Households with a medium or large dog want to close off a doorway for part of the day without drilling the frame, and to walk through many times a day without taking the barrier down. They need a pressure-mounted safety gate: a frame that clamps between the jambs, with a swinging door in it. It stands indoors on a level floor that is mopped. The jambs are flat, upright and painted, and the gate isn't for the top of stairs. Sales would also like to offer it to parents of toddlers, if it passes the standard.

The maker welds tube and wire goods and plans 30,000 a year. Its saw cell is set up for one frame section per product, and each gate gets a single pass through the finishing oven.

| Need | Target or limit |
|---|---|
| Doorway width, one version for all | 700 to 800 mm |
| Clear way through the open door | at least 400 mm |
| Widest opening when closed (dog's chest) | at most 140 mm |
| Height of barrier | at least 650 mm |
| Depth taken up on the jamb | at most 50 mm |
| Height to step over | at most 120 mm |
| Push at the top of the closed door, either way | 100 N without shifting |
| Door opening | at least 90° both ways |
| Opening by one hand, lifting force | at most 5 N |
| Mass, to be carried from room to room | at most 4 kg |
| Life | 40,000 passes |
| Sale as a child barrier | EN 1930 |
| Factory cost | at most €16 |

The designer's answer:

**What the doorway asks of the frame**

The hard case is a push at the door's top edge. With the axis of the door's top tube 748 mm up and pads at 55 and 705 mm, 100 N puts 100 × (748 − 55) / 650 = 107 N across one upper pad. Twist through the latch may raise that to an estimated 116 N. I take rubber on paint at a friction of 0.6, so each upper pad must press with about 200 N.

A bar across the top would make the frame stiff, but nobody could walk through. That leaves a U: two posts and a bottom rail. The lower pads push almost straight along the rail. The upper ones bend the posts.

**Using the posts as the spring**

Springs behind the pads would work, but they add parts and length at each corner. The frame can do the job itself. In steel tube 30 × 20 × 1.2 mm, a post gives 0.031 mm/N at the upper pad and the bending rail adds 0.037 mm/N, so each side has about 15 N/mm.

Square posts waste this. The door needs a gap at its latch side, and I allow 10 mm. Wound down to 3 mm, each post moves only 3.5 mm, which gives 53 N. So the rail's ends are mitred to lean each post out by 1.3°, or 14.6 mm at the upper pads. Pressed upright, they push with 220 N, which holds 132 N at a friction of 0.6. A lean of 1° would give 170 N and hold only 102 N, less than the push. With the gap at 3 mm they push with about 270 N.

The rail then carries 270 × 645 = 174,000 N·mm. Where its drain holes leave 770 mm³ of section modulus, that is about 226 MPa, against 355 MPa yield in S355.

Aluminium of the same section would press with a third of the force. A 2 mm steel wall would add 1.1 kg and break the 4 kg limit. A 1 mm wall would hold only about 112 N, which leaves no margin. One section serves posts and rail, as the saw cell wants.

**One width for every doorway**

At 700 mm, the screws, the posts and the way through share the width. Posts 500 mm apart make the frame 560 mm wide. With the pads run in it measures 691 mm. In an 800 mm doorway a slot of 120 mm remains beside each post, which stops a medium dog. Extension panels would close the slots, but they cost more pieces and another width to stock, so I leave them out. A toddler at home could get stuck in an open slot, though, so a guard of 6 mm wire stands 57 mm out from each post. It leaves 51 mm on its inside and, depending on the doorway, 13 to 67 mm to the jamb. It stands alone, so its wire is thicker than the door's.

**Screws that reach 58 mm and stay straight**

Each corner needs (800 − 691) / 2 = 54.5 mm of travel, and the upper ones 58 mm once the posts are wound in by 3.5 mm. A bought M8 × 80 screw, fully threaded, reaches 27.5 mm into the post when run in, and the far wall is at 28.8 mm. The next standard length wouldn't fit.

Run out, the screw has little left inside, and a plain nut at the socket's mouth would tilt. So the nut is a 12 mm steel sleeve whose nose runs in the post's wall and in an acetal bush at the mouth of a welded socket. The screw fills all 17.5 mm of thread up to 808 mm over the pads, or 801 mm at the top with the posts wound in. In an 800 mm doorway, 116 N acts about 75 mm beyond the nut: 8,700 N·mm / 26.5 mm³ = 330 MPa, against 640 MPa yield for class 8.8.

A 43 mm hand wheel is moulded round the nut and stays within the 50 mm depth. The thread's lead angle is about 3°, so thrust won't unwind it.

**A door that hangs in its own tube**

The door is one 15.9 × 1.2 mm tube bent into a hoop, with three cross wires and seven uprights of 4 mm wire. The bends have a 60 mm radius, over three diameters, so the tube stays round. Uprights at 57 mm pitch leave 53 mm gaps. Without the top cross wire, 87 mm would stay open under the top tube, where a toddler could get stuck; with it, 52 mm is left.

The hoop's long leg is the hinge pin. It turns in two steel sleeves with 1.1 mm of play and stands on a brass washer in the lower one. Separate hinges would cost more and need aligning. The middle cross wire sits 3 mm under the upper sleeve, so the door can't be lifted out. The upper sleeve stands on a 3 mm plate that carries its whole length.

**A latch that doesn't mind a changing gap**

The latch gap ends anywhere from 10 mm down to 3 mm, depending on how far the user winds the wheels. A sliding bolt would need a catch that forgives this. A wire loop that drops over the hoop's corner simply straddles the tube and falls shut by its own weight. A push loads it sideways to an estimated 490 MPa, so it is 4 mm spring steel. A ferrule inside the post joins its two ends into one stiff pivot.

**Making 30,000 a year**

Tubes are sawn and drilled, the hoop is draw-bent, and the wire panel is resistance welded, with lapped crossings that the electrodes can reach. The post guards are bent from wire. The hinge plate is blanked from strip. The nut is cold-headed, since turning a long hollow sleeve would waste bar and time. Caps, plug, bushes and wheels are injection moulded with draft and even walls. The pads are rubber, moulded on the screws' heads.

Bought parts are the M8 × 80 screws, the M8 brass washer and two M3 × 4 set screws.

**One oven pass sets the order**

1. Weld posts, rail, post guards, lower sleeve and sockets.
2. Weld the wire panel, and the upper sleeve to its plate.
3. Slide that sleeve onto the hoop's leg and weld the panel in.
4. Drop in the washer, stand the door on it and weld the plate to the post.
5. Powder coat with the sleeves' mouths masked, then grease them. The brass washer bears the oven's heat. The latch loop is coated by itself.
6. Press in the door plug. Fit the ferrule and latch, and tighten the set screws through the post's open top.
7. Press in caps and bushes, then push in the four screw units.

**Check against the brief**

- Doorway: met from 720 to 801 mm, with the nuts' threads still full and the latch gap wound down to 3 mm. From 700 to 720 mm it isn't shown. The free posts lean to 720 mm over the upper pads, so in narrower doorways the user squeezes them together, with 220 − 4.5 × 15 = about 150 N at 700 mm, and users must still try whether they can manage it. If not, the gate needs a strap that draws the posts together.
- Clear way: met, about 445 mm between the upper sleeve and the hanging latch loop, with the posts wound in.
- Widest opening: met, 67 mm between post guard and jamb in an 800 mm doorway.
- Height: met, 760 mm; the door's top is at 756 mm.
- Depth: met, 43 mm.
- Step: met, 75 mm at the rail and 100 mm at the hinge sleeve.
- Push: to be tested. At a latch gap of 10 mm, 220 × 0.6 = 132 N of grip faces 107 to 116 N; with the gap wound down to 3 mm the grip is 162 N. The friction is assumed, and must be tested on painted jambs before release. Should it be under 116 / 220 = 0.53, the posts must lean out further, and narrow doorways will take a harder squeeze.
- Opening: met, 116° each way.
- Lifting force: met; the latch weighs about 0.5 N. Thrown over, it stays there, so the same hand can push the door.
- Mass: met, 3.83 kg.
- Life: to be tested over 40,000 passes, for wear in the hinge sleeves and the latch's pivot.
- Mopping: not shown. The lower sleeve's masked mouth has only grease against rust, which takes a wet test before release.
- EN 1930: missed. A toddler may work the latch, so the gate must not be sold as a child barrier, and the leaflet must also rule out small pets. Sale to parents takes a catch that a toddler can't work but one adult hand can, within the 0.17 kg left under the mass limit, and the standard's full test. The gaps of up to 67 mm at the jambs and 53 mm in the door must still be checked against those that the standard allows; a toddler at home could still get an arm or a leg caught in them.
- Cost: not costed, so €16 is still open; parts, welding and coating must be priced before release. One frame section, standard screws and a single coat serve it; the post guards add to it.

The model doesn't have a toddler-proof catch yet.

Some weak spots are still to be mended. The door is latched only at the top: a push of about 37 N at its lower free corner is estimated to leave the lower wire bent. A large dog can push harder, so that wire must become a tube, or the free leg get a second catch at the rail. The latched door moves 4 mm each way in the loop, and about 6.5 mm with the pivot's play. Forced beyond 116°, the door pries on its upper sleeve, which may yield from about 33 N at the free edge; it needs a thicker sleeve and plate, or a stop further from the hinge. Until the gate is clamped, the latch gap is about 40 mm at the top. The screw units are loose until then too, and could drop out as the gate is carried; each needs a retainer, such as a friction ring in its bush.

design.py (build123d, millimetres) builds the pieces and their assembly, and ends with product, the parts list, where each made piece names the folder of its shop programs. Its other words: bodies: what moves as one, the first standing still; joins: how the copies of a body hold; joints: a tree, each at 0 in the pose drawn; after: joints that move first; holds_by: the pair that keeps a setting, or hand, or load; flexible: thin and springy; stops: copies that meet at the end of a range; order: each copy with the way it comes from, and how far; show: about six seconds of the product at work; stands: false if it is held, hung or bolted down; mounted: what a wall, door or bench holds; comes_out: pulls right out; carries: the load of its use; yearly: how many are made in a year; spec: the ratings, loads, sizes and flows of such a product.

FILE: design.py
"""Pressure-mounted steel gate for doorways of 700 to 800 mm."""
from math import cos, radians, sin, tan

from build123d import *


# Frame
HEIGHT = 760
OPENING = 500  # between the posts
TUBE_W = 30
TUBE_D, TUBE_R, TUBE_WALL = 20, 2, 1.2  # depth, corner and wall of posts and rail
RAIL_Z = 60
# The frame is the spring behind the upper pads, 15 N/mm a side. Welded to the rail's mitres, each post leans out; the jambs
# press it upright with 220 N, and with 270 N once the latch gap is wound down to 3. It is drawn upright, as it sits
POST_LEAN = 1.3  # degrees; for a doorway under 720 the posts are pressed together by hand to stand the gate in
MOUNT_INSET = 55  # spindle axes from floor and top
GUARD_D, GUARD_R, GUARD_REACH = 6, 12, 54  # wire in the slot beside each post; run in, the pads still stand out beyond it
GUARD_INSET = 45  # its ends from the spindle axes: room for fingers at the hand wheels
GUIDE_HOLE, VENT_HOLE = 12.4, 4
SOCKET_D, SOCKET_L, SLEEVE_D, SLEEVE_L = 19, 25, 20, 25
SOCKET_WALL, SLEEVE_WALL = 1, 1.5
SADDLE_T, SADDLE_LUG = 3, 5  # it bridges the upper sleeve to the post
SADDLE_W, SADDLE_R = 13, 1.5  # behind its lugs it carries the sleeve's whole length
WASHER_D, WASHER_BORE, WASHER_T = 16, 8.4, 1.6  # ISO 7089 M8, the door's thrust bearing

# Door
HOOP_D, HOOP_TOP = 15.9, 748
HOOP_R = 60  # the bends keep their round section and are not crushed inside
HOOP_WALL = 1.2
HINGE_OFFSET, FREE_OFFSET = SADDLE_T + SLEEVE_D / 2, 18  # leg axes from the posts
FREE_END_Z = 110
WIRE_D, WIRE_CHAMFER = 4, 0.5
CROSS_Z = (116, 651, 686)  # the top one meets the legs just under their bends
UPRIGHTS, UPRIGHT_PITCH = 7, 57
SET_DOWN = 0.04
DOOR_LIFT = 3  # between middle cross wire and sleeve: room for the wire's weld
DOOR_SWING = 116  # each way, until the hoop meets the post

# Latch
PIVOT_DROP, PIVOT_HOLE = 24, 4.5
LATCH_ARM, LATCH_DIP, LATCH_RISE_ANGLE = 105, 17, 65
LATCH_R = 2 * WIRE_D  # spring wire takes no tighter elbow
LATCH_W, LATCH_NOSE_W = 38, 28  # over the arms' axes at the pivot and at the door; let fall, the nose clears the post by 2 a side
LATCH_GAP = 2  # between the wire's ends
FERRULE_D, FERRULE_L = 10, 17  # makes one stiff pivot of the ends, so that a push on the door can't rack the loop or draw it out
FERRULE_BORE, FERRULE_MOUTH = 4.1, 6  # a slip fit behind two countersinks
SCREW_D, SCREW_L, SCREW_PITCH, KEY_AF, KEY_DEPTH = 3, 4, 9, 1.5, 1.5  # ISO 4026 M3x4, one on each end
LATCH_SWING = 213  # right over, until it lies on the hand wheel

# Caps, door plug and bushes
CAP_T, PLUG_T, FLANGE_T, EDGE_R = 5, 2, 2.5, 1
PLUG_L, PLUG_WALL, CAP_TOP = 12, 1.8, 2
BUSH_BORE = 12.7  # as moulded; the press fit in the coated socket closes it to a running fit on the nut
RIBS, RIB_R, RIB_LAND, RIB_LEAD, LEAD_ANGLE = 8, 0.7, 2.8, 1.5, 14
GRIP, SHANK_GAP = 0.15, 0.15  # a side: ribs over the bare bore (its coat adds 0.07), shank under it
DRAFT, BORE_DRAFT, ROOT_R = 1, 0.5, 0.6

# Hand wheel
WHEEL_D, WHEEL_T, HUB_D, HUB_L = 43, 11, 18, 9.5
SCALLOPS, SCALLOP_R, SCALLOP_DEPTH, SCALLOP_BLEND = 6, 6, 2.5, 9
BOSS_D, WHEEL_WALL, SPOKE_W = 22, 3, 2  # coring on the pad's side

# Sleeve nut: its steel nose runs in the bush and the post's wall, however far the spindle is out
NUT_D, NOSE_L, NOSE_BORE, NUT_CHAMFER = 12, 31, 8.4, 0.5
COLLAR_AF, COLLAR_T, NUT_FLOOR = 15, 5, 3.5  # hexagon in the wheel, and the plastic between it and the bush
NUT_PROUD = 0.5  # beyond the hub, so that the mould closes round the nut and away from its thread

# Spindle and pad
THREAD, PITCH, SPINDLE_L, TIP_CHAMFER = 8, 1.25, 80, 0.6  # ISO 4017 M8x80, the longest that the post hides
HEAD_AF, HEAD_T, HEAD_CHAMFER = 13, 5.3, 0.8
PAD_D, PAD_BACK_D, PAD_L, PAD_RIM = 32, 23, 17, 2.5
PAD_BACK = 4  # rubber behind the spindle's head
TREAD_D, TREAD_R = (12, 22), 0.8  # grooves in the face
PAD_OUT = (0, 5, 0, 0)

POST_X, POST_L = (OPENING + TUBE_W) / 2, HEIGHT - 2 * CAP_T
MOUNT_Z = (MOUNT_INSET, HEIGHT - MOUNT_INSET)
PIVOT_Z, RAIL_TOP = HEIGHT - PIVOT_DROP, RAIL_Z + TUBE_W / 2
HINGE_X, FREE_X = OPENING / 2 - HINGE_OFFSET, FREE_OFFSET - OPENING / 2
DOOR_X, DOOR_W = (HINGE_X + FREE_X) / 2, HINGE_X - FREE_X
HINGE_LEG, FREE_LEG = HOOP_TOP - RAIL_TOP - WASHER_T, HOOP_TOP - FREE_END_Z
CROSS_L, UPRIGHT_L = DOOR_W - HOOP_D, CROSS_Z[-1] - CROSS_Z[0] + WIRE_D
SLEEVE_Z, DRAIN_AT = CROSS_Z[1] + WIRE_D / 2 + DOOR_LIFT, OPENING - HINGE_OFFSET
NUT_TIP, COLLAR_Z, NUT_TOP = -WHEEL_T / 2 - NOSE_L, NUT_FLOOR - WHEEL_T / 2, WHEEL_T / 2 + HUB_L + NUT_PROUD  # from the wheel's middle
LATCH_TOP = HOOP_TOP + (HOOP_D + WIRE_D) / 2 - PIVOT_Z  # the closed end lies on the hoop
LATCH_RISE = (LATCH_TOP + LATCH_ARM * sin(radians(LATCH_DIP))) / sin(radians(LATCH_RISE_ANGLE))
ON_FLOOR = (Align.CENTER, Align.CENTER, Align.MIN)


def frame_tube(length):
    with BuildPart() as tube:
        with BuildSketch():
            RectangleRounded(TUBE_W, TUBE_D, TUBE_R)
            offset(amount=-TUBE_WALL, mode=Mode.SUBTRACT)
        extrude(amount=length)
    return tube.part


def round_tube(d, bore, length):
    with BuildPart() as tube:
        with BuildSketch():
            Circle(d / 2)
            Circle(bore / 2, mode=Mode.SUBTRACT)
        extrude(amount=length)
    return tube.part


def tube_plug(outline, tube_wall, head_t, length, rib_places):
    """A head flush with the tube's outline, on a shank whose crush ribs grip the bore."""
    with BuildPart() as rib:
        with BuildSketch():
            Circle(RIB_R)
        extrude(amount=-RIB_LAND)
        extrude(rib.faces().sort_by(Axis.Z)[0], amount=length - RIB_LAND - RIB_LEAD, taper=BORE_DRAFT)
        extrude(rib.faces().sort_by(Axis.Z)[0], amount=RIB_LEAD, taper=LEAD_ANGLE)
    with BuildPart() as plug:
        extrude(outline, amount=head_t, taper=DRAFT)
        fillet(plug.edges().group_by(Axis.Z)[-1], EDGE_R)
        with BuildSketch():
            add(outline)
            offset(amount=-tube_wall - SHANK_GAP)
        extrude(amount=-length, taper=BORE_DRAFT)
        with Locations(*rib_places):
            add(rib.part)
    return plug.part


def round_plug(tube_d, tube_wall, head_t, length):
    ribs = PolarLocations(tube_d / 2 - tube_wall + GRIP - RIB_R, RIBS)
    return tube_plug(Circle(tube_d / 2), tube_wall, head_t, length, ribs)


def make_hinge_post():
    """The +x wall guides the nuts; the hole opposite vents the rail."""
    tube = frame_tube(POST_L)
    with BuildPart() as post:
        add(tube)
        with BuildSketch(Plane.YZ):
            with Locations(*[(0, z - CAP_T) for z in MOUNT_Z]):
                Circle(GUIDE_HOLE / 2)
        extrude(amount=TUBE_W, mode=Mode.SUBTRACT)
        with BuildSketch(Plane.YZ):
            with Locations((0, RAIL_Z - CAP_T)):
                Circle(VENT_HOLE / 2)
        extrude(amount=-TUBE_W, mode=Mode.SUBTRACT)
    return post.part


def make_latch_post():
    plain = make_hinge_post()
    with BuildPart() as post:
        add(plain)
        with BuildSketch(Plane.XZ):
            with Locations((0, PIVOT_Z - CAP_T)):
                Circle(PIVOT_HOLE / 2)
        extrude(amount=TUBE_D, both=True, mode=Mode.SUBTRACT)
    return post.part


def make_bottom_rail():
    """Its top, the long side between the mitres, is toward -x; the hole drains the lower hinge sleeve."""
    tube = frame_tube(OPENING)
    with BuildPart() as rail:
        add(tube)
        split(bisect_by=Plane((-TUBE_W / 2, 0, 0)).rotated((0, -POST_LEAN, 0)), keep=Keep.TOP)
        split(bisect_by=Plane((-TUBE_W / 2, 0, OPENING)).rotated((0, POST_LEAN, 0)), keep=Keep.BOTTOM)
        with BuildSketch(Plane.YZ):
            with Locations((0, DRAIN_AT)):
                Circle(VENT_HOLE / 2)
        extrude(amount=TUBE_W, both=True, mode=Mode.SUBTRACT)
    return rail.part


def make_post_guard():
    """Its lower end is on the origin; it stands out from the post toward +x."""
    length = MOUNT_Z[1] - MOUNT_Z[0] - 2 * GUARD_INSET
    with BuildPart() as guard:
        with BuildLine(Plane.XZ):
            FilletPolyline((0, 0), (GUARD_REACH, 0), (GUARD_REACH, length), (0, length), radius=GUARD_R)
        with BuildSketch(Plane.YZ):
            Circle(GUARD_D / 2)
        sweep()
    return guard.part


def make_socket():
    return round_tube(SOCKET_D, SOCKET_D - 2 * SOCKET_WALL, SOCKET_L)


def make_hinge_sleeve():
    return round_tube(SLEEVE_D, SLEEVE_D - 2 * SLEEVE_WALL, SLEEVE_L)


def saddle_outline():
    """Corners of the plate; its two lugs line it up with the post's faces."""
    quarter = [(TUBE_D / 2, SADDLE_LUG / 2), (SADDLE_W / 2, SADDLE_LUG / 2), (SADDLE_W / 2, SLEEVE_L / 2)]
    half = quarter + [(-x, y) for x, y in reversed(quarter)]
    return half + [(-x, -y) for x, y in half]


def make_hinge_saddle():
    with BuildPart() as saddle:
        with BuildSketch() as outline:
            Polygon(*saddle_outline())
            fillet(outline.vertices(), SADDLE_R)
        extrude(amount=SADDLE_T)
    return saddle.part


def make_thrust_washer():
    """Bought: ISO 7089 M8 in brass, which bears the oven's heat."""
    return round_tube(WASHER_D, WASHER_BORE, WASHER_T)


def make_door_hoop():
    """Stands on the end of its hinge leg."""
    with BuildPart() as hoop:
        with BuildLine(Plane.XZ):
            FilletPolyline((0, 0), (0, HINGE_LEG), (-DOOR_W, HINGE_LEG), (-DOOR_W, HINGE_LEG - FREE_LEG), radius=HOOP_R)
        with BuildSketch():
            Circle(HOOP_D / 2)
            Circle(HOOP_D / 2 - HOOP_WALL, mode=Mode.SUBTRACT)
        sweep()
    return hoop.part


def make_cross_wire():
    with BuildPart() as wire:
        Cylinder(WIRE_D / 2, CROSS_L, align=ON_FLOOR)
    return wire.part


def make_upright_wire():
    """Its ends lie open to the hand, and are chamfered."""
    with BuildPart() as wire:
        Cylinder(WIRE_D / 2, UPRIGHT_L, align=ON_FLOOR)
        chamfer(wire.edges().filter_by(GeomType.CIRCLE), WIRE_CHAMFER)
    return wire.part


def latch_path():
    """Corners of the wire from its rear end to its front one; it pivots on the y axis."""
    elbow = Vector(LATCH_ARM, 0).rotate(Axis.Y, LATCH_DIP) + Vector(0, LATCH_NOSE_W / 2)
    top = elbow + Vector(LATCH_RISE, 0).rotate(Axis.Y, -LATCH_RISE_ANGLE)
    rear = [Vector(0, LATCH_GAP / 2), Vector(0, LATCH_W / 2), elbow, top]
    return rear + [Vector(p.X, -p.Y, p.Z) for p in reversed(rear)]


def make_latch_loop():
    path = latch_path()
    with BuildPart() as latch:
        with BuildLine():
            FilletPolyline(*path, radius=LATCH_R)
        with BuildSketch(Plane(path[0], z_dir=(0, 1, 0))):
            Circle(WIRE_D / 2)
        sweep()
        chamfer(latch.faces().filter_by(GeomType.PLANE).edges(), WIRE_CHAMFER)
    return latch.part


def make_latch_ferrule():
    """The set screws stand on its +y side."""
    with BuildPart() as ferrule:
        Cylinder(FERRULE_D / 2, FERRULE_L)
        with Locations(*ferrule.faces().filter_by(Plane.XY)):
            CounterSinkHole(FERRULE_BORE / 2, FERRULE_MOUTH / 2, counter_sink_angle=90)
        with BuildSketch(Plane.ZX):
            with GridLocations(SCREW_PITCH, 0, 2, 1):
                Circle(SCREW_D / 2)
        extrude(amount=FERRULE_D, mode=Mode.SUBTRACT)
    return ferrule.part


def make_set_screw():
    """Bought: ISO 4026 M3x4, with a locking patch."""
    with BuildPart() as screw:
        with BuildSketch():
            Circle(SCREW_D / 2)
        extrude(amount=-SCREW_L)
        chamfer(screw.edges().sort_by(Axis.Z)[0], SCREW_D / 6)
        with BuildSketch():
            RegularPolygon(KEY_AF / 2, 6, major_radius=False)
        extrude(amount=-KEY_DEPTH, mode=Mode.SUBTRACT)
    return screw.part


def make_post_cap():
    rib_inset, inset = 2 * (TUBE_WALL - GRIP + RIB_R), 2 * (TUBE_WALL + PLUG_WALL)
    ribs = [*GridLocations(TUBE_W / 2, TUBE_D - rib_inset, 2, 2), *GridLocations(TUBE_W - rib_inset, TUBE_D / 2, 2, 2)]
    blank = tube_plug(RectangleRounded(TUBE_W, TUBE_D, TUBE_R), TUBE_WALL, CAP_T, PLUG_L, ribs)
    with BuildPart() as cap:
        add(blank)
        with BuildSketch(Plane.XY.offset(-PLUG_L)):
            RectangleRounded(TUBE_W - inset, TUBE_D - inset, EDGE_R)
        extrude(amount=PLUG_L + CAP_T - CAP_TOP, taper=DRAFT, mode=Mode.SUBTRACT)
        fillet(cap.edges(Select.LAST).group_by(Axis.Z)[-1], ROOT_R)
    return cap.part


def make_door_plug():
    blank = round_plug(HOOP_D, HOOP_WALL, PLUG_T, PLUG_L)
    with BuildPart() as plug:
        add(blank)
        with BuildSketch(Plane.XY.offset(-PLUG_L)):
            Circle(HOOP_D / 2 - HOOP_WALL - PLUG_WALL)
        extrude(amount=PLUG_L, taper=DRAFT, mode=Mode.SUBTRACT)
        fillet(plug.edges(Select.LAST).group_by(Axis.Z)[-1], ROOT_R)
    return plug.part


def make_socket_bush():
    """The nut bears just behind the flange, where the ribs close the bore; further in it opens with its draft."""
    blank = round_plug(SOCKET_D, SOCKET_WALL, FLANGE_T, PLUG_L)
    with BuildPart() as bush:
        add(blank)
        with BuildSketch() as bore:
            Circle(BUSH_BORE / 2)
        extrude(amount=FLANGE_T, mode=Mode.SUBTRACT)
        extrude(bore.sketch, amount=-PLUG_L, taper=-BORE_DRAFT, mode=Mode.SUBTRACT)
    return bush.part


def make_nut():
    """On the wheel's origin; threaded from the collar's underside to the top."""
    with BuildPart() as nut:
        with BuildSketch(Plane.XY.offset(NUT_TIP)):
            Circle(NUT_D / 2)
        extrude(amount=NUT_TOP - NUT_TIP)
        chamfer(nut.edges().sort_by(Axis.Z)[0], NUT_CHAMFER)
        with BuildSketch(Plane.XY.offset(COLLAR_Z)):
            RegularPolygon(COLLAR_AF / 2, 6, major_radius=False)
        extrude(amount=COLLAR_T)
        with Locations(nut.faces().sort_by(Axis.Z)[0]):
            CounterBoreHole(THREAD / 2, NOSE_BORE / 2, COLLAR_Z - NUT_TIP)
    return nut.part


def make_hand_wheel():
    """Moulded round the nut; the origin is the middle of the rim, and the hub points to +z."""
    nut, face = make_nut(), WHEEL_T / 2
    scallops = PolarLocations(WHEEL_D / 2 + SCALLOP_R - SCALLOP_DEPTH, SCALLOPS)
    with BuildPart() as finger:  # waisted, so that each scallop flares toward both faces
        Cylinder(SCALLOP_R + SCALLOP_BLEND / 2, WHEEL_T)
        Torus(SCALLOP_R + SCALLOP_BLEND, SCALLOP_BLEND, mode=Mode.SUBTRACT)
    with BuildPart() as wheel:
        with BuildSketch(Plane.XZ):
            SlotOverall(WHEEL_D, WHEEL_T)
            split(bisect_by=Plane.YZ)
        revolve()
        with scallops:
            add(finger.part, mode=Mode.SUBTRACT)
        with BuildSketch(Plane.XY.offset(face), mode=Mode.PRIVATE) as pockets:
            Circle(WHEEL_D / 2 - WHEEL_WALL)
            Circle(BOSS_D / 2, mode=Mode.SUBTRACT)
            with scallops:
                Circle(SCALLOP_R + WHEEL_WALL, mode=Mode.SUBTRACT)
                Rectangle(WHEEL_D, SPOKE_W, mode=Mode.SUBTRACT)
            fillet(pockets.vertices(), EDGE_R)
        pocket = extrude(pockets.sketch.faces().sort_by(Axis.Y)[-1], amount=WHEEL_WALL - WHEEL_T, taper=DRAFT, mode=Mode.PRIVATE)
        with PolarLocations(0, SCALLOPS):
            add(pocket, mode=Mode.SUBTRACT)
        fillet(wheel.edges(Select.LAST).group_by(Axis.Z)[0], ROOT_R)
        with BuildSketch(Plane.XY.offset(face)):
            Circle(HUB_D / 2)
        extrude(amount=HUB_L, taper=DRAFT)
        fillet(wheel.edges(Select.LAST).sort_by(Axis.Z)[0], ROOT_R)
        fillet(wheel.edges().sort_by(Axis.Z)[-1], EDGE_R)
        Hole(NUT_D / 2)
        add(nut, mode=Mode.SUBTRACT)
    return wheel.part


def make_spindle():
    """Bought: ISO 4017 M8x80, class 8.8. The head stands on z = 0, the thread points down."""
    with BuildPart() as spindle:
        Cylinder(HEAD_AF / 2 + HEAD_CHAMFER / tan(radians(30)), HEAD_T, align=ON_FLOOR)
        chamfer(spindle.edges().filter_by(GeomType.CIRCLE), HEAD_CHAMFER, angle=60, reference=spindle.faces().filter_by(GeomType.CYLINDER)[0])
        with BuildSketch():
            RegularPolygon(HEAD_AF / 2, 6, major_radius=False)
        extrude(amount=HEAD_T, mode=Mode.INTERSECT)
        with BuildSketch():
            Circle(THREAD / 2)
        extrude(amount=-SPINDLE_L)
        chamfer(spindle.edges().sort_by(Axis.Z)[0], TIP_CHAMFER)
    return spindle.part


def make_pad():
    """Moulded over the spindle's head, on the same origin."""
    spindle, face = make_spindle(), PAD_L - PAD_BACK
    with BuildPart() as pad:
        with BuildSketch(Plane.XZ) as section:
            Polygon((0, -PAD_BACK), (PAD_BACK_D / 2, -PAD_BACK), (PAD_D / 2, face - PAD_RIM), (PAD_D / 2, face), (0, face), align=None)
            fillet(section.vertices().filter_by(lambda v: v.X > 0), EDGE_R)
            with Locations(*[(d / 2, face) for d in TREAD_D]):
                Circle(TREAD_R, mode=Mode.SUBTRACT)
        revolve()
        add(spindle, mode=Mode.SUBTRACT)
    return pad.part


# The four mounts, z outward from the post: lower left, upper left, lower right, upper right
MOUNTS = [Plane((side * (POST_X + TUBE_W / 2), 0, z), x_dir=(0, -1, 0), z_dir=(side, 0, 0)) for side in (-1, 1) for z in MOUNT_Z]
WHEEL_AT = SOCKET_L + FLANGE_T + WHEEL_T / 2
HEAD_AT = WHEEL_AT + NUT_TOP + PAD_BACK  # run in, 691 over the pads; the spindles still fill the nuts' 17.5 of thread at 808
REACH = SOCKET_L + FLANGE_T + SPINDLE_L - HEAD_AT  # how far a bumper reaches into the frame
RUN_OFF = SPINDLE_L - PAD_BACK  # here it is right out of its nut

if __name__ == "__main__":
    socket, sleeve, cap, set_screw = make_socket(), make_hinge_sleeve(), make_post_cap(), make_set_screw()
    guard, cross_wire, upright_wire = make_post_guard(), make_cross_wire(), make_upright_wire()
    bush, nut, wheel, spindle, pad = make_socket_bush(), make_nut(), make_hand_wheel(), make_spindle(), make_pad()
    assembly = Compound(children=[
        Location((-OPENING / 2, 0, RAIL_Z), (0, 90, 0)) * make_bottom_rail(),  # Bottom rail-1
        Location((-POST_X, 0, CAP_T), (0, 0, 180)) * make_latch_post(),  # Latch post-1
        Location((POST_X, 0, CAP_T)) * make_hinge_post(),  # Hinge post-1
        *[Location((side * (POST_X + TUBE_W / 2), 0, MOUNT_Z[0] + GUARD_INSET), (0, 0, turn)) * guard for side, turn in ((-1, 180), (1, 0))],  # Post guard
        *[mount.location * socket for mount in MOUNTS],  # Socket
        *[Location((HINGE_X, 0, z)) * sleeve for z in (RAIL_TOP, SLEEVE_Z)],  # Hinge sleeve
        Location((OPENING / 2 - SADDLE_T, 0, SLEEVE_Z + SLEEVE_L / 2), (90, 90, 0)) * make_hinge_saddle(),  # Hinge saddle-1
        Location((HINGE_X, 0, RAIL_TOP)) * make_thrust_washer(),  # Thrust washer-1
        Location((HINGE_X, 0, RAIL_TOP + WASHER_T)) * make_door_hoop(),  # Door hoop-1
        *[Location((DOOR_X - CROSS_L / 2, 0, z), (0, 90, 0)) * cross_wire for z in CROSS_Z],  # Cross wire
        *[Location((DOOR_X, WIRE_D - SET_DOWN, CROSS_Z[0] - WIRE_D / 2)) * place * upright_wire for place in GridLocations(UPRIGHT_PITCH, 0, UPRIGHTS, 1)],  # Upright wire
        Location((FREE_X, 0, FREE_END_Z), (180, 0, 0)) * make_door_plug(),  # Door plug-1
        Location((-POST_X, 0, PIVOT_Z)) * make_latch_loop(),  # Latch loop-1
        Location((-POST_X, 0, PIVOT_Z), (90, 0, 0)) * make_latch_ferrule(),  # Latch ferrule-1
        *[Location((-POST_X, 0, PIVOT_Z + WIRE_D / 2 + SCREW_L)) * place * set_screw for place in GridLocations(0, SCREW_PITCH, 1, 2)],  # Set screw
        *[Location((x, 0, z), (flip, 0, 0)) * cap for x in (-POST_X, POST_X) for z, flip in ((CAP_T, 180), (HEIGHT - CAP_T, 0))],  # Post cap
        *[mount.offset(SOCKET_L).location * bush for mount in MOUNTS],  # Socket bush
        *[mount.offset(WHEEL_AT).location * nut for mount in MOUNTS],  # Nut
        *[mount.offset(WHEEL_AT).location * wheel for mount in MOUNTS],  # Hand wheel
        *[mount.offset(HEAD_AT + out).location * spindle for mount, out in zip(MOUNTS, PAD_OUT)],  # Spindle
        *[mount.offset(HEAD_AT + out).location * pad for mount, out in zip(MOUNTS, PAD_OUT)],  # Pad
    ])


def copies(name, count):
    return [f"{name}-{n + 1}" for n in range(count)]


def white_steel(folder, material="structural steel S355"):
    return {"folder": folder, "material": material, "finish": "white paint"}


def turns(mm):
    """Degrees of the hand wheel for a travel of the spindle."""
    return mm / PITCH * 360


POSTS = ("Latch post-1", "Hinge post-1")
CROSS_WIRES, UPRIGHT_WIRES, SET_SCREWS = copies("Cross wire", len(CROSS_Z)), copies("Upright wire", UPRIGHTS), copies("Set screw", 2)
CORNERS = [(n + 1, POSTS[n // 2], MOUNTS[n], PAD_OUT[n]) for n in range(4)]

product = {
    "name": "Pressure-mounted safety gate",
    "yearly": 30000,
    "pieces": {
        "Bottom rail": white_steel("bottom_rail"),
        "Latch post": white_steel("latch_post"),
        "Hinge post": white_steel("hinge_post"),
        "Post guard": white_steel("post_guard"),
        "Socket": white_steel("socket"),
        "Hinge sleeve": white_steel("hinge_sleeve"),
        "Hinge saddle": white_steel("hinge_saddle", "mild steel S235"),
        "Thrust washer": {"bought": "ISO7089 M8", "material": "brass C260", "finish": "brass"},
        "Door hoop": white_steel("door_hoop"),
        "Cross wire": white_steel("cross_wire"),
        "Upright wire": white_steel("upright_wire"),
        "Latch loop": {**white_steel("latch_loop", "spring steel"), "flexible": True},  # its arms spring apart to be fitted
        "Latch ferrule": {"folder": "latch_ferrule", "material": "free-cutting steel 11SMnPb30", "finish": "zinc steel"},
        "Set screw": {"bought": "ISO4026 M3x4"},
        "Door plug": {"folder": "door_plug", "material": "HDPE", "finish": "white plastic"},
        "Post cap": {"folder": "post_cap", "material": "PP", "finish": "black plastic"},
        "Socket bush": {"folder": "socket_bush", "material": "acetal (POM)", "finish": "black plastic"},
        "Hand wheel": {"folder": "hand_wheel", "material": "PA6-GF30", "finish": "black plastic"},
        "Nut": {"folder": "nut", "material": "cold-heading steel C10C", "finish": "zinc steel",
                "threads": [{"male": False, "d": THREAD, "pitch": PITCH, "from": [0, 0, COLLAR_Z], "to": [0, 0, NUT_TOP]}]},
        "Spindle": {"bought": "ISO4017 M8x80"},
        "Pad": {"folder": "pad", "material": "rubber EPDM", "finish": "black rubber"},
    },

    "bodies": {
        "frame": ["Bottom rail-1", *POSTS],
        "door": ["Door hoop-1", "Door plug-1", *CROSS_WIRES, *UPRIGHT_WIRES],
        "latch": ["Latch loop-1", "Latch ferrule-1", *SET_SCREWS],
        **{f"wheel {n}": [f"Hand wheel-{n}", f"Nut-{n}"] for n, *_ in CORNERS},
        **{f"spindle {n}": [f"Spindle-{n}", f"Pad-{n}"] for n, *_ in CORNERS},
    },
    "joins": [
        # TIG welds; a pin of the fixture lines each socket up with its guide hole
        *[["Bottom rail-1", post, "weld"] for post in POSTS],
        *[[guard, post, "weld"] for guard, post in zip(copies("Post guard", 2), POSTS)],
        *[[f"Socket-{n}", post, "weld"] for n, post, *_ in CORNERS],
        ["Hinge sleeve-1", "Bottom rail-1", "weld"],
        ["Hinge saddle-1", "Hinge post-1", "weld"],
        ["Hinge sleeve-2", "Hinge saddle-1", "weld"],
        *[[cross, "Door hoop-1", "weld"] for cross in CROSS_WIRES],
        # Resistance welds
        *[[upright, cross, "weld"] for upright in UPRIGHT_WIRES for cross in CROSS_WIRES],
        # After the coat
        ["Door plug-1", "Door hoop-1", "press"],
        *[[f"Post cap-{n}", post, "press"] for n, post, *_ in CORNERS],
        *[[f"Socket bush-{n}", f"Socket-{n}", "press"] for n, *_ in CORNERS],
        # In the moulds
        *[[f"Hand wheel-{n}", f"Nut-{n}", "overmould"] for n, *_ in CORNERS],
        *[[f"Pad-{n}", f"Spindle-{n}", "overmould"] for n, *_ in CORNERS],
    ],
    "joints": [
        {"name": "latch", "type": "hinge", "on": "frame", "moves": "latch", "at": [-POST_X, 0, PIVOT_Z], "axis": [0, -1, 0],
         "range": [0, LATCH_SWING], "holds_by": "hand"},  # it leans on a near jamb sooner, and with the door open it hangs down by the post
        {"name": "door", "type": "hinge", "on": "frame", "moves": "door", "at": [HINGE_X, 0, RAIL_TOP], "axis": [0, 0, 1],
         "range": [-DOOR_SWING, DOOR_SWING], "after": {"latch": 90}, "holds_by": ["Latch loop-1", "Door hoop-1"]},
        *[{"name": f"wheel {n}", "type": "turn-slide", "on": "frame", "moves": f"wheel {n}", "at": mount.offset(WHEEL_AT).origin, "axis": mount.z_dir,
           "range": [0, REACH], "comes_out": True} for n, _, mount, _ in CORNERS],
        *[{"name": f"spindle {n}", "type": "screw", "on": f"wheel {n}", "moves": f"spindle {n}", "at": mount.offset(WHEEL_AT).origin, "axis": mount.z_dir,
           "pitch": PITCH, "range": [turns(-out), turns(RUN_OFF - out)], "comes_out": True} for n, _, mount, out in CORNERS],
    ],
    "stops": [
        {"joint": "latch", "at": 0, "between": ["Latch loop-1", "Door hoop-1"]},
        {"joint": "latch", "at": LATCH_SWING, "between": ["Latch loop-1", "Hand wheel-2"]},
        *[{"joint": "door", "at": end, "between": ["Door hoop-1", "Hinge post-1"]} for end in (-DOOR_SWING, DOOR_SWING)],
        *[{"joint": f"spindle {n}", "at": turns(-out), "between": [f"Pad-{n}", f"Nut-{n}"]} for n, _, _, out in CORNERS],
    ],
    "order": [
        {"put": ["Bottom rail-1"]},
        {"put": ["Latch post-1"], "from": [-1, 0, 0], "travel": 30},
        {"put": ["Hinge post-1"], "from": [1, 0, 0], "travel": 30},
        {"put": ["Post guard-1"], "from": [-1, 0, 0], "travel": 30},
        {"put": ["Post guard-2"], "from": [1, 0, 0], "travel": 30},
        {"put": ["Hinge sleeve-1"], "from": [0, 0, 1], "travel": 30},
        *[{"put": [f"Socket-{n}"], "from": mount.z_dir, "travel": 30} for n, _, mount, _ in CORNERS],
        {"put": ["Thrust washer-1"], "from": [0, 0, 1], "travel": 30},
        # The sleeve is welded to its saddle while it is empty; with the door in it, only the saddle's two long edges are left to weld
        {"group": "upper hinge", "steps": [{"put": ["Hinge saddle-1"]}, {"put": ["Hinge sleeve-2"], "from": [-1, 0, 0], "travel": 30}]},
        {"group": "panel", "steps": [{"put": CROSS_WIRES}, {"put": UPRIGHT_WIRES, "from": [0, 1, 0], "travel": 30}]},
        {"group": "hung door", "steps": [
            {"put": ["Door hoop-1"]},
            {"put": ["@upper hinge"], "from": [0, 0, -1], "travel": HINGE_LEG},
            {"put": ["@panel"], "from": [0, 1, 0], "travel": 30}]},
        {"put": ["@hung door"], "from": [0, 0, 1], "travel": HEIGHT},  # the sleeves' mouths are masked for the coat, and greased after it
        {"put": ["Door plug-1"], "from": [0, 0, -1], "travel": 20},
        {"put": ["Latch ferrule-1"], "from": [0, 0, 1], "travel": 40},  # held in line with the holes by a fork that rests on the post's mouth
        {"put": ["Latch loop-1"], "from": [0, 0, 1], "travel": 80},  # spread 9 a side, it springs into holes and ferrule
        {"put": SET_SCREWS, "from": [0, 0, 1], "travel": 30},  # started in the ferrule beforehand, and driven home through the post's open top
        {"put": ["Post cap-1", "Post cap-3"], "from": [0, 0, -1], "travel": 30},
        {"put": ["Post cap-2", "Post cap-4"], "from": [0, 0, 1], "travel": 30},
        *[step for n, _, mount, _ in CORNERS for step in (
            {"put": [f"Socket bush-{n}"], "from": mount.z_dir, "travel": 30},
            {"group": f"padded spindle {n}", "steps": [{"put": [f"Spindle-{n}"]}, {"put": [f"Pad-{n}"], "from": mount.z_dir, "travel": 30}]},
            {"group": f"bumper {n}", "steps": [
                {"put": [f"Nut-{n}"]},
                {"put": [f"Hand wheel-{n}"], "from": mount.z_dir, "travel": 40},
                {"put": [f"@padded spindle {n}"], "from": mount.z_dir, "travel": SPINDLE_L}]},  # screwed in
            {"put": [f"@bumper {n}"], "from": mount.z_dir, "travel": SPINDLE_L})],
    ],
    "show": [
        {"move": {joint: way * turns(40 - out) for n, _, _, out in CORNERS for joint, way in ((f"wheel {n}.turn", -1), (f"spindle {n}", 1))}, "seconds": 1.5},
        {"move": {"latch": 110}, "seconds": 0.7},
        {"move": {"door": 90}, "seconds": 1},
        {"move": {"door": -90}, "seconds": 1.5},
        {"move": {"door": 0}, "seconds": 1},
        {"move": {"latch": 0}, "seconds": 0.6},
    ],
    "stands": False,
    "mounted": copies("Pad", 4),
    "carries": [{"on": ["Door hoop-1"], "newtons": 100}, {"on": ["Door hoop-1"], "newtons": 100, "way": [0, 1, 0]}],
    "spec": {"size": [None, None, HEIGHT], "grams": 3830},
}
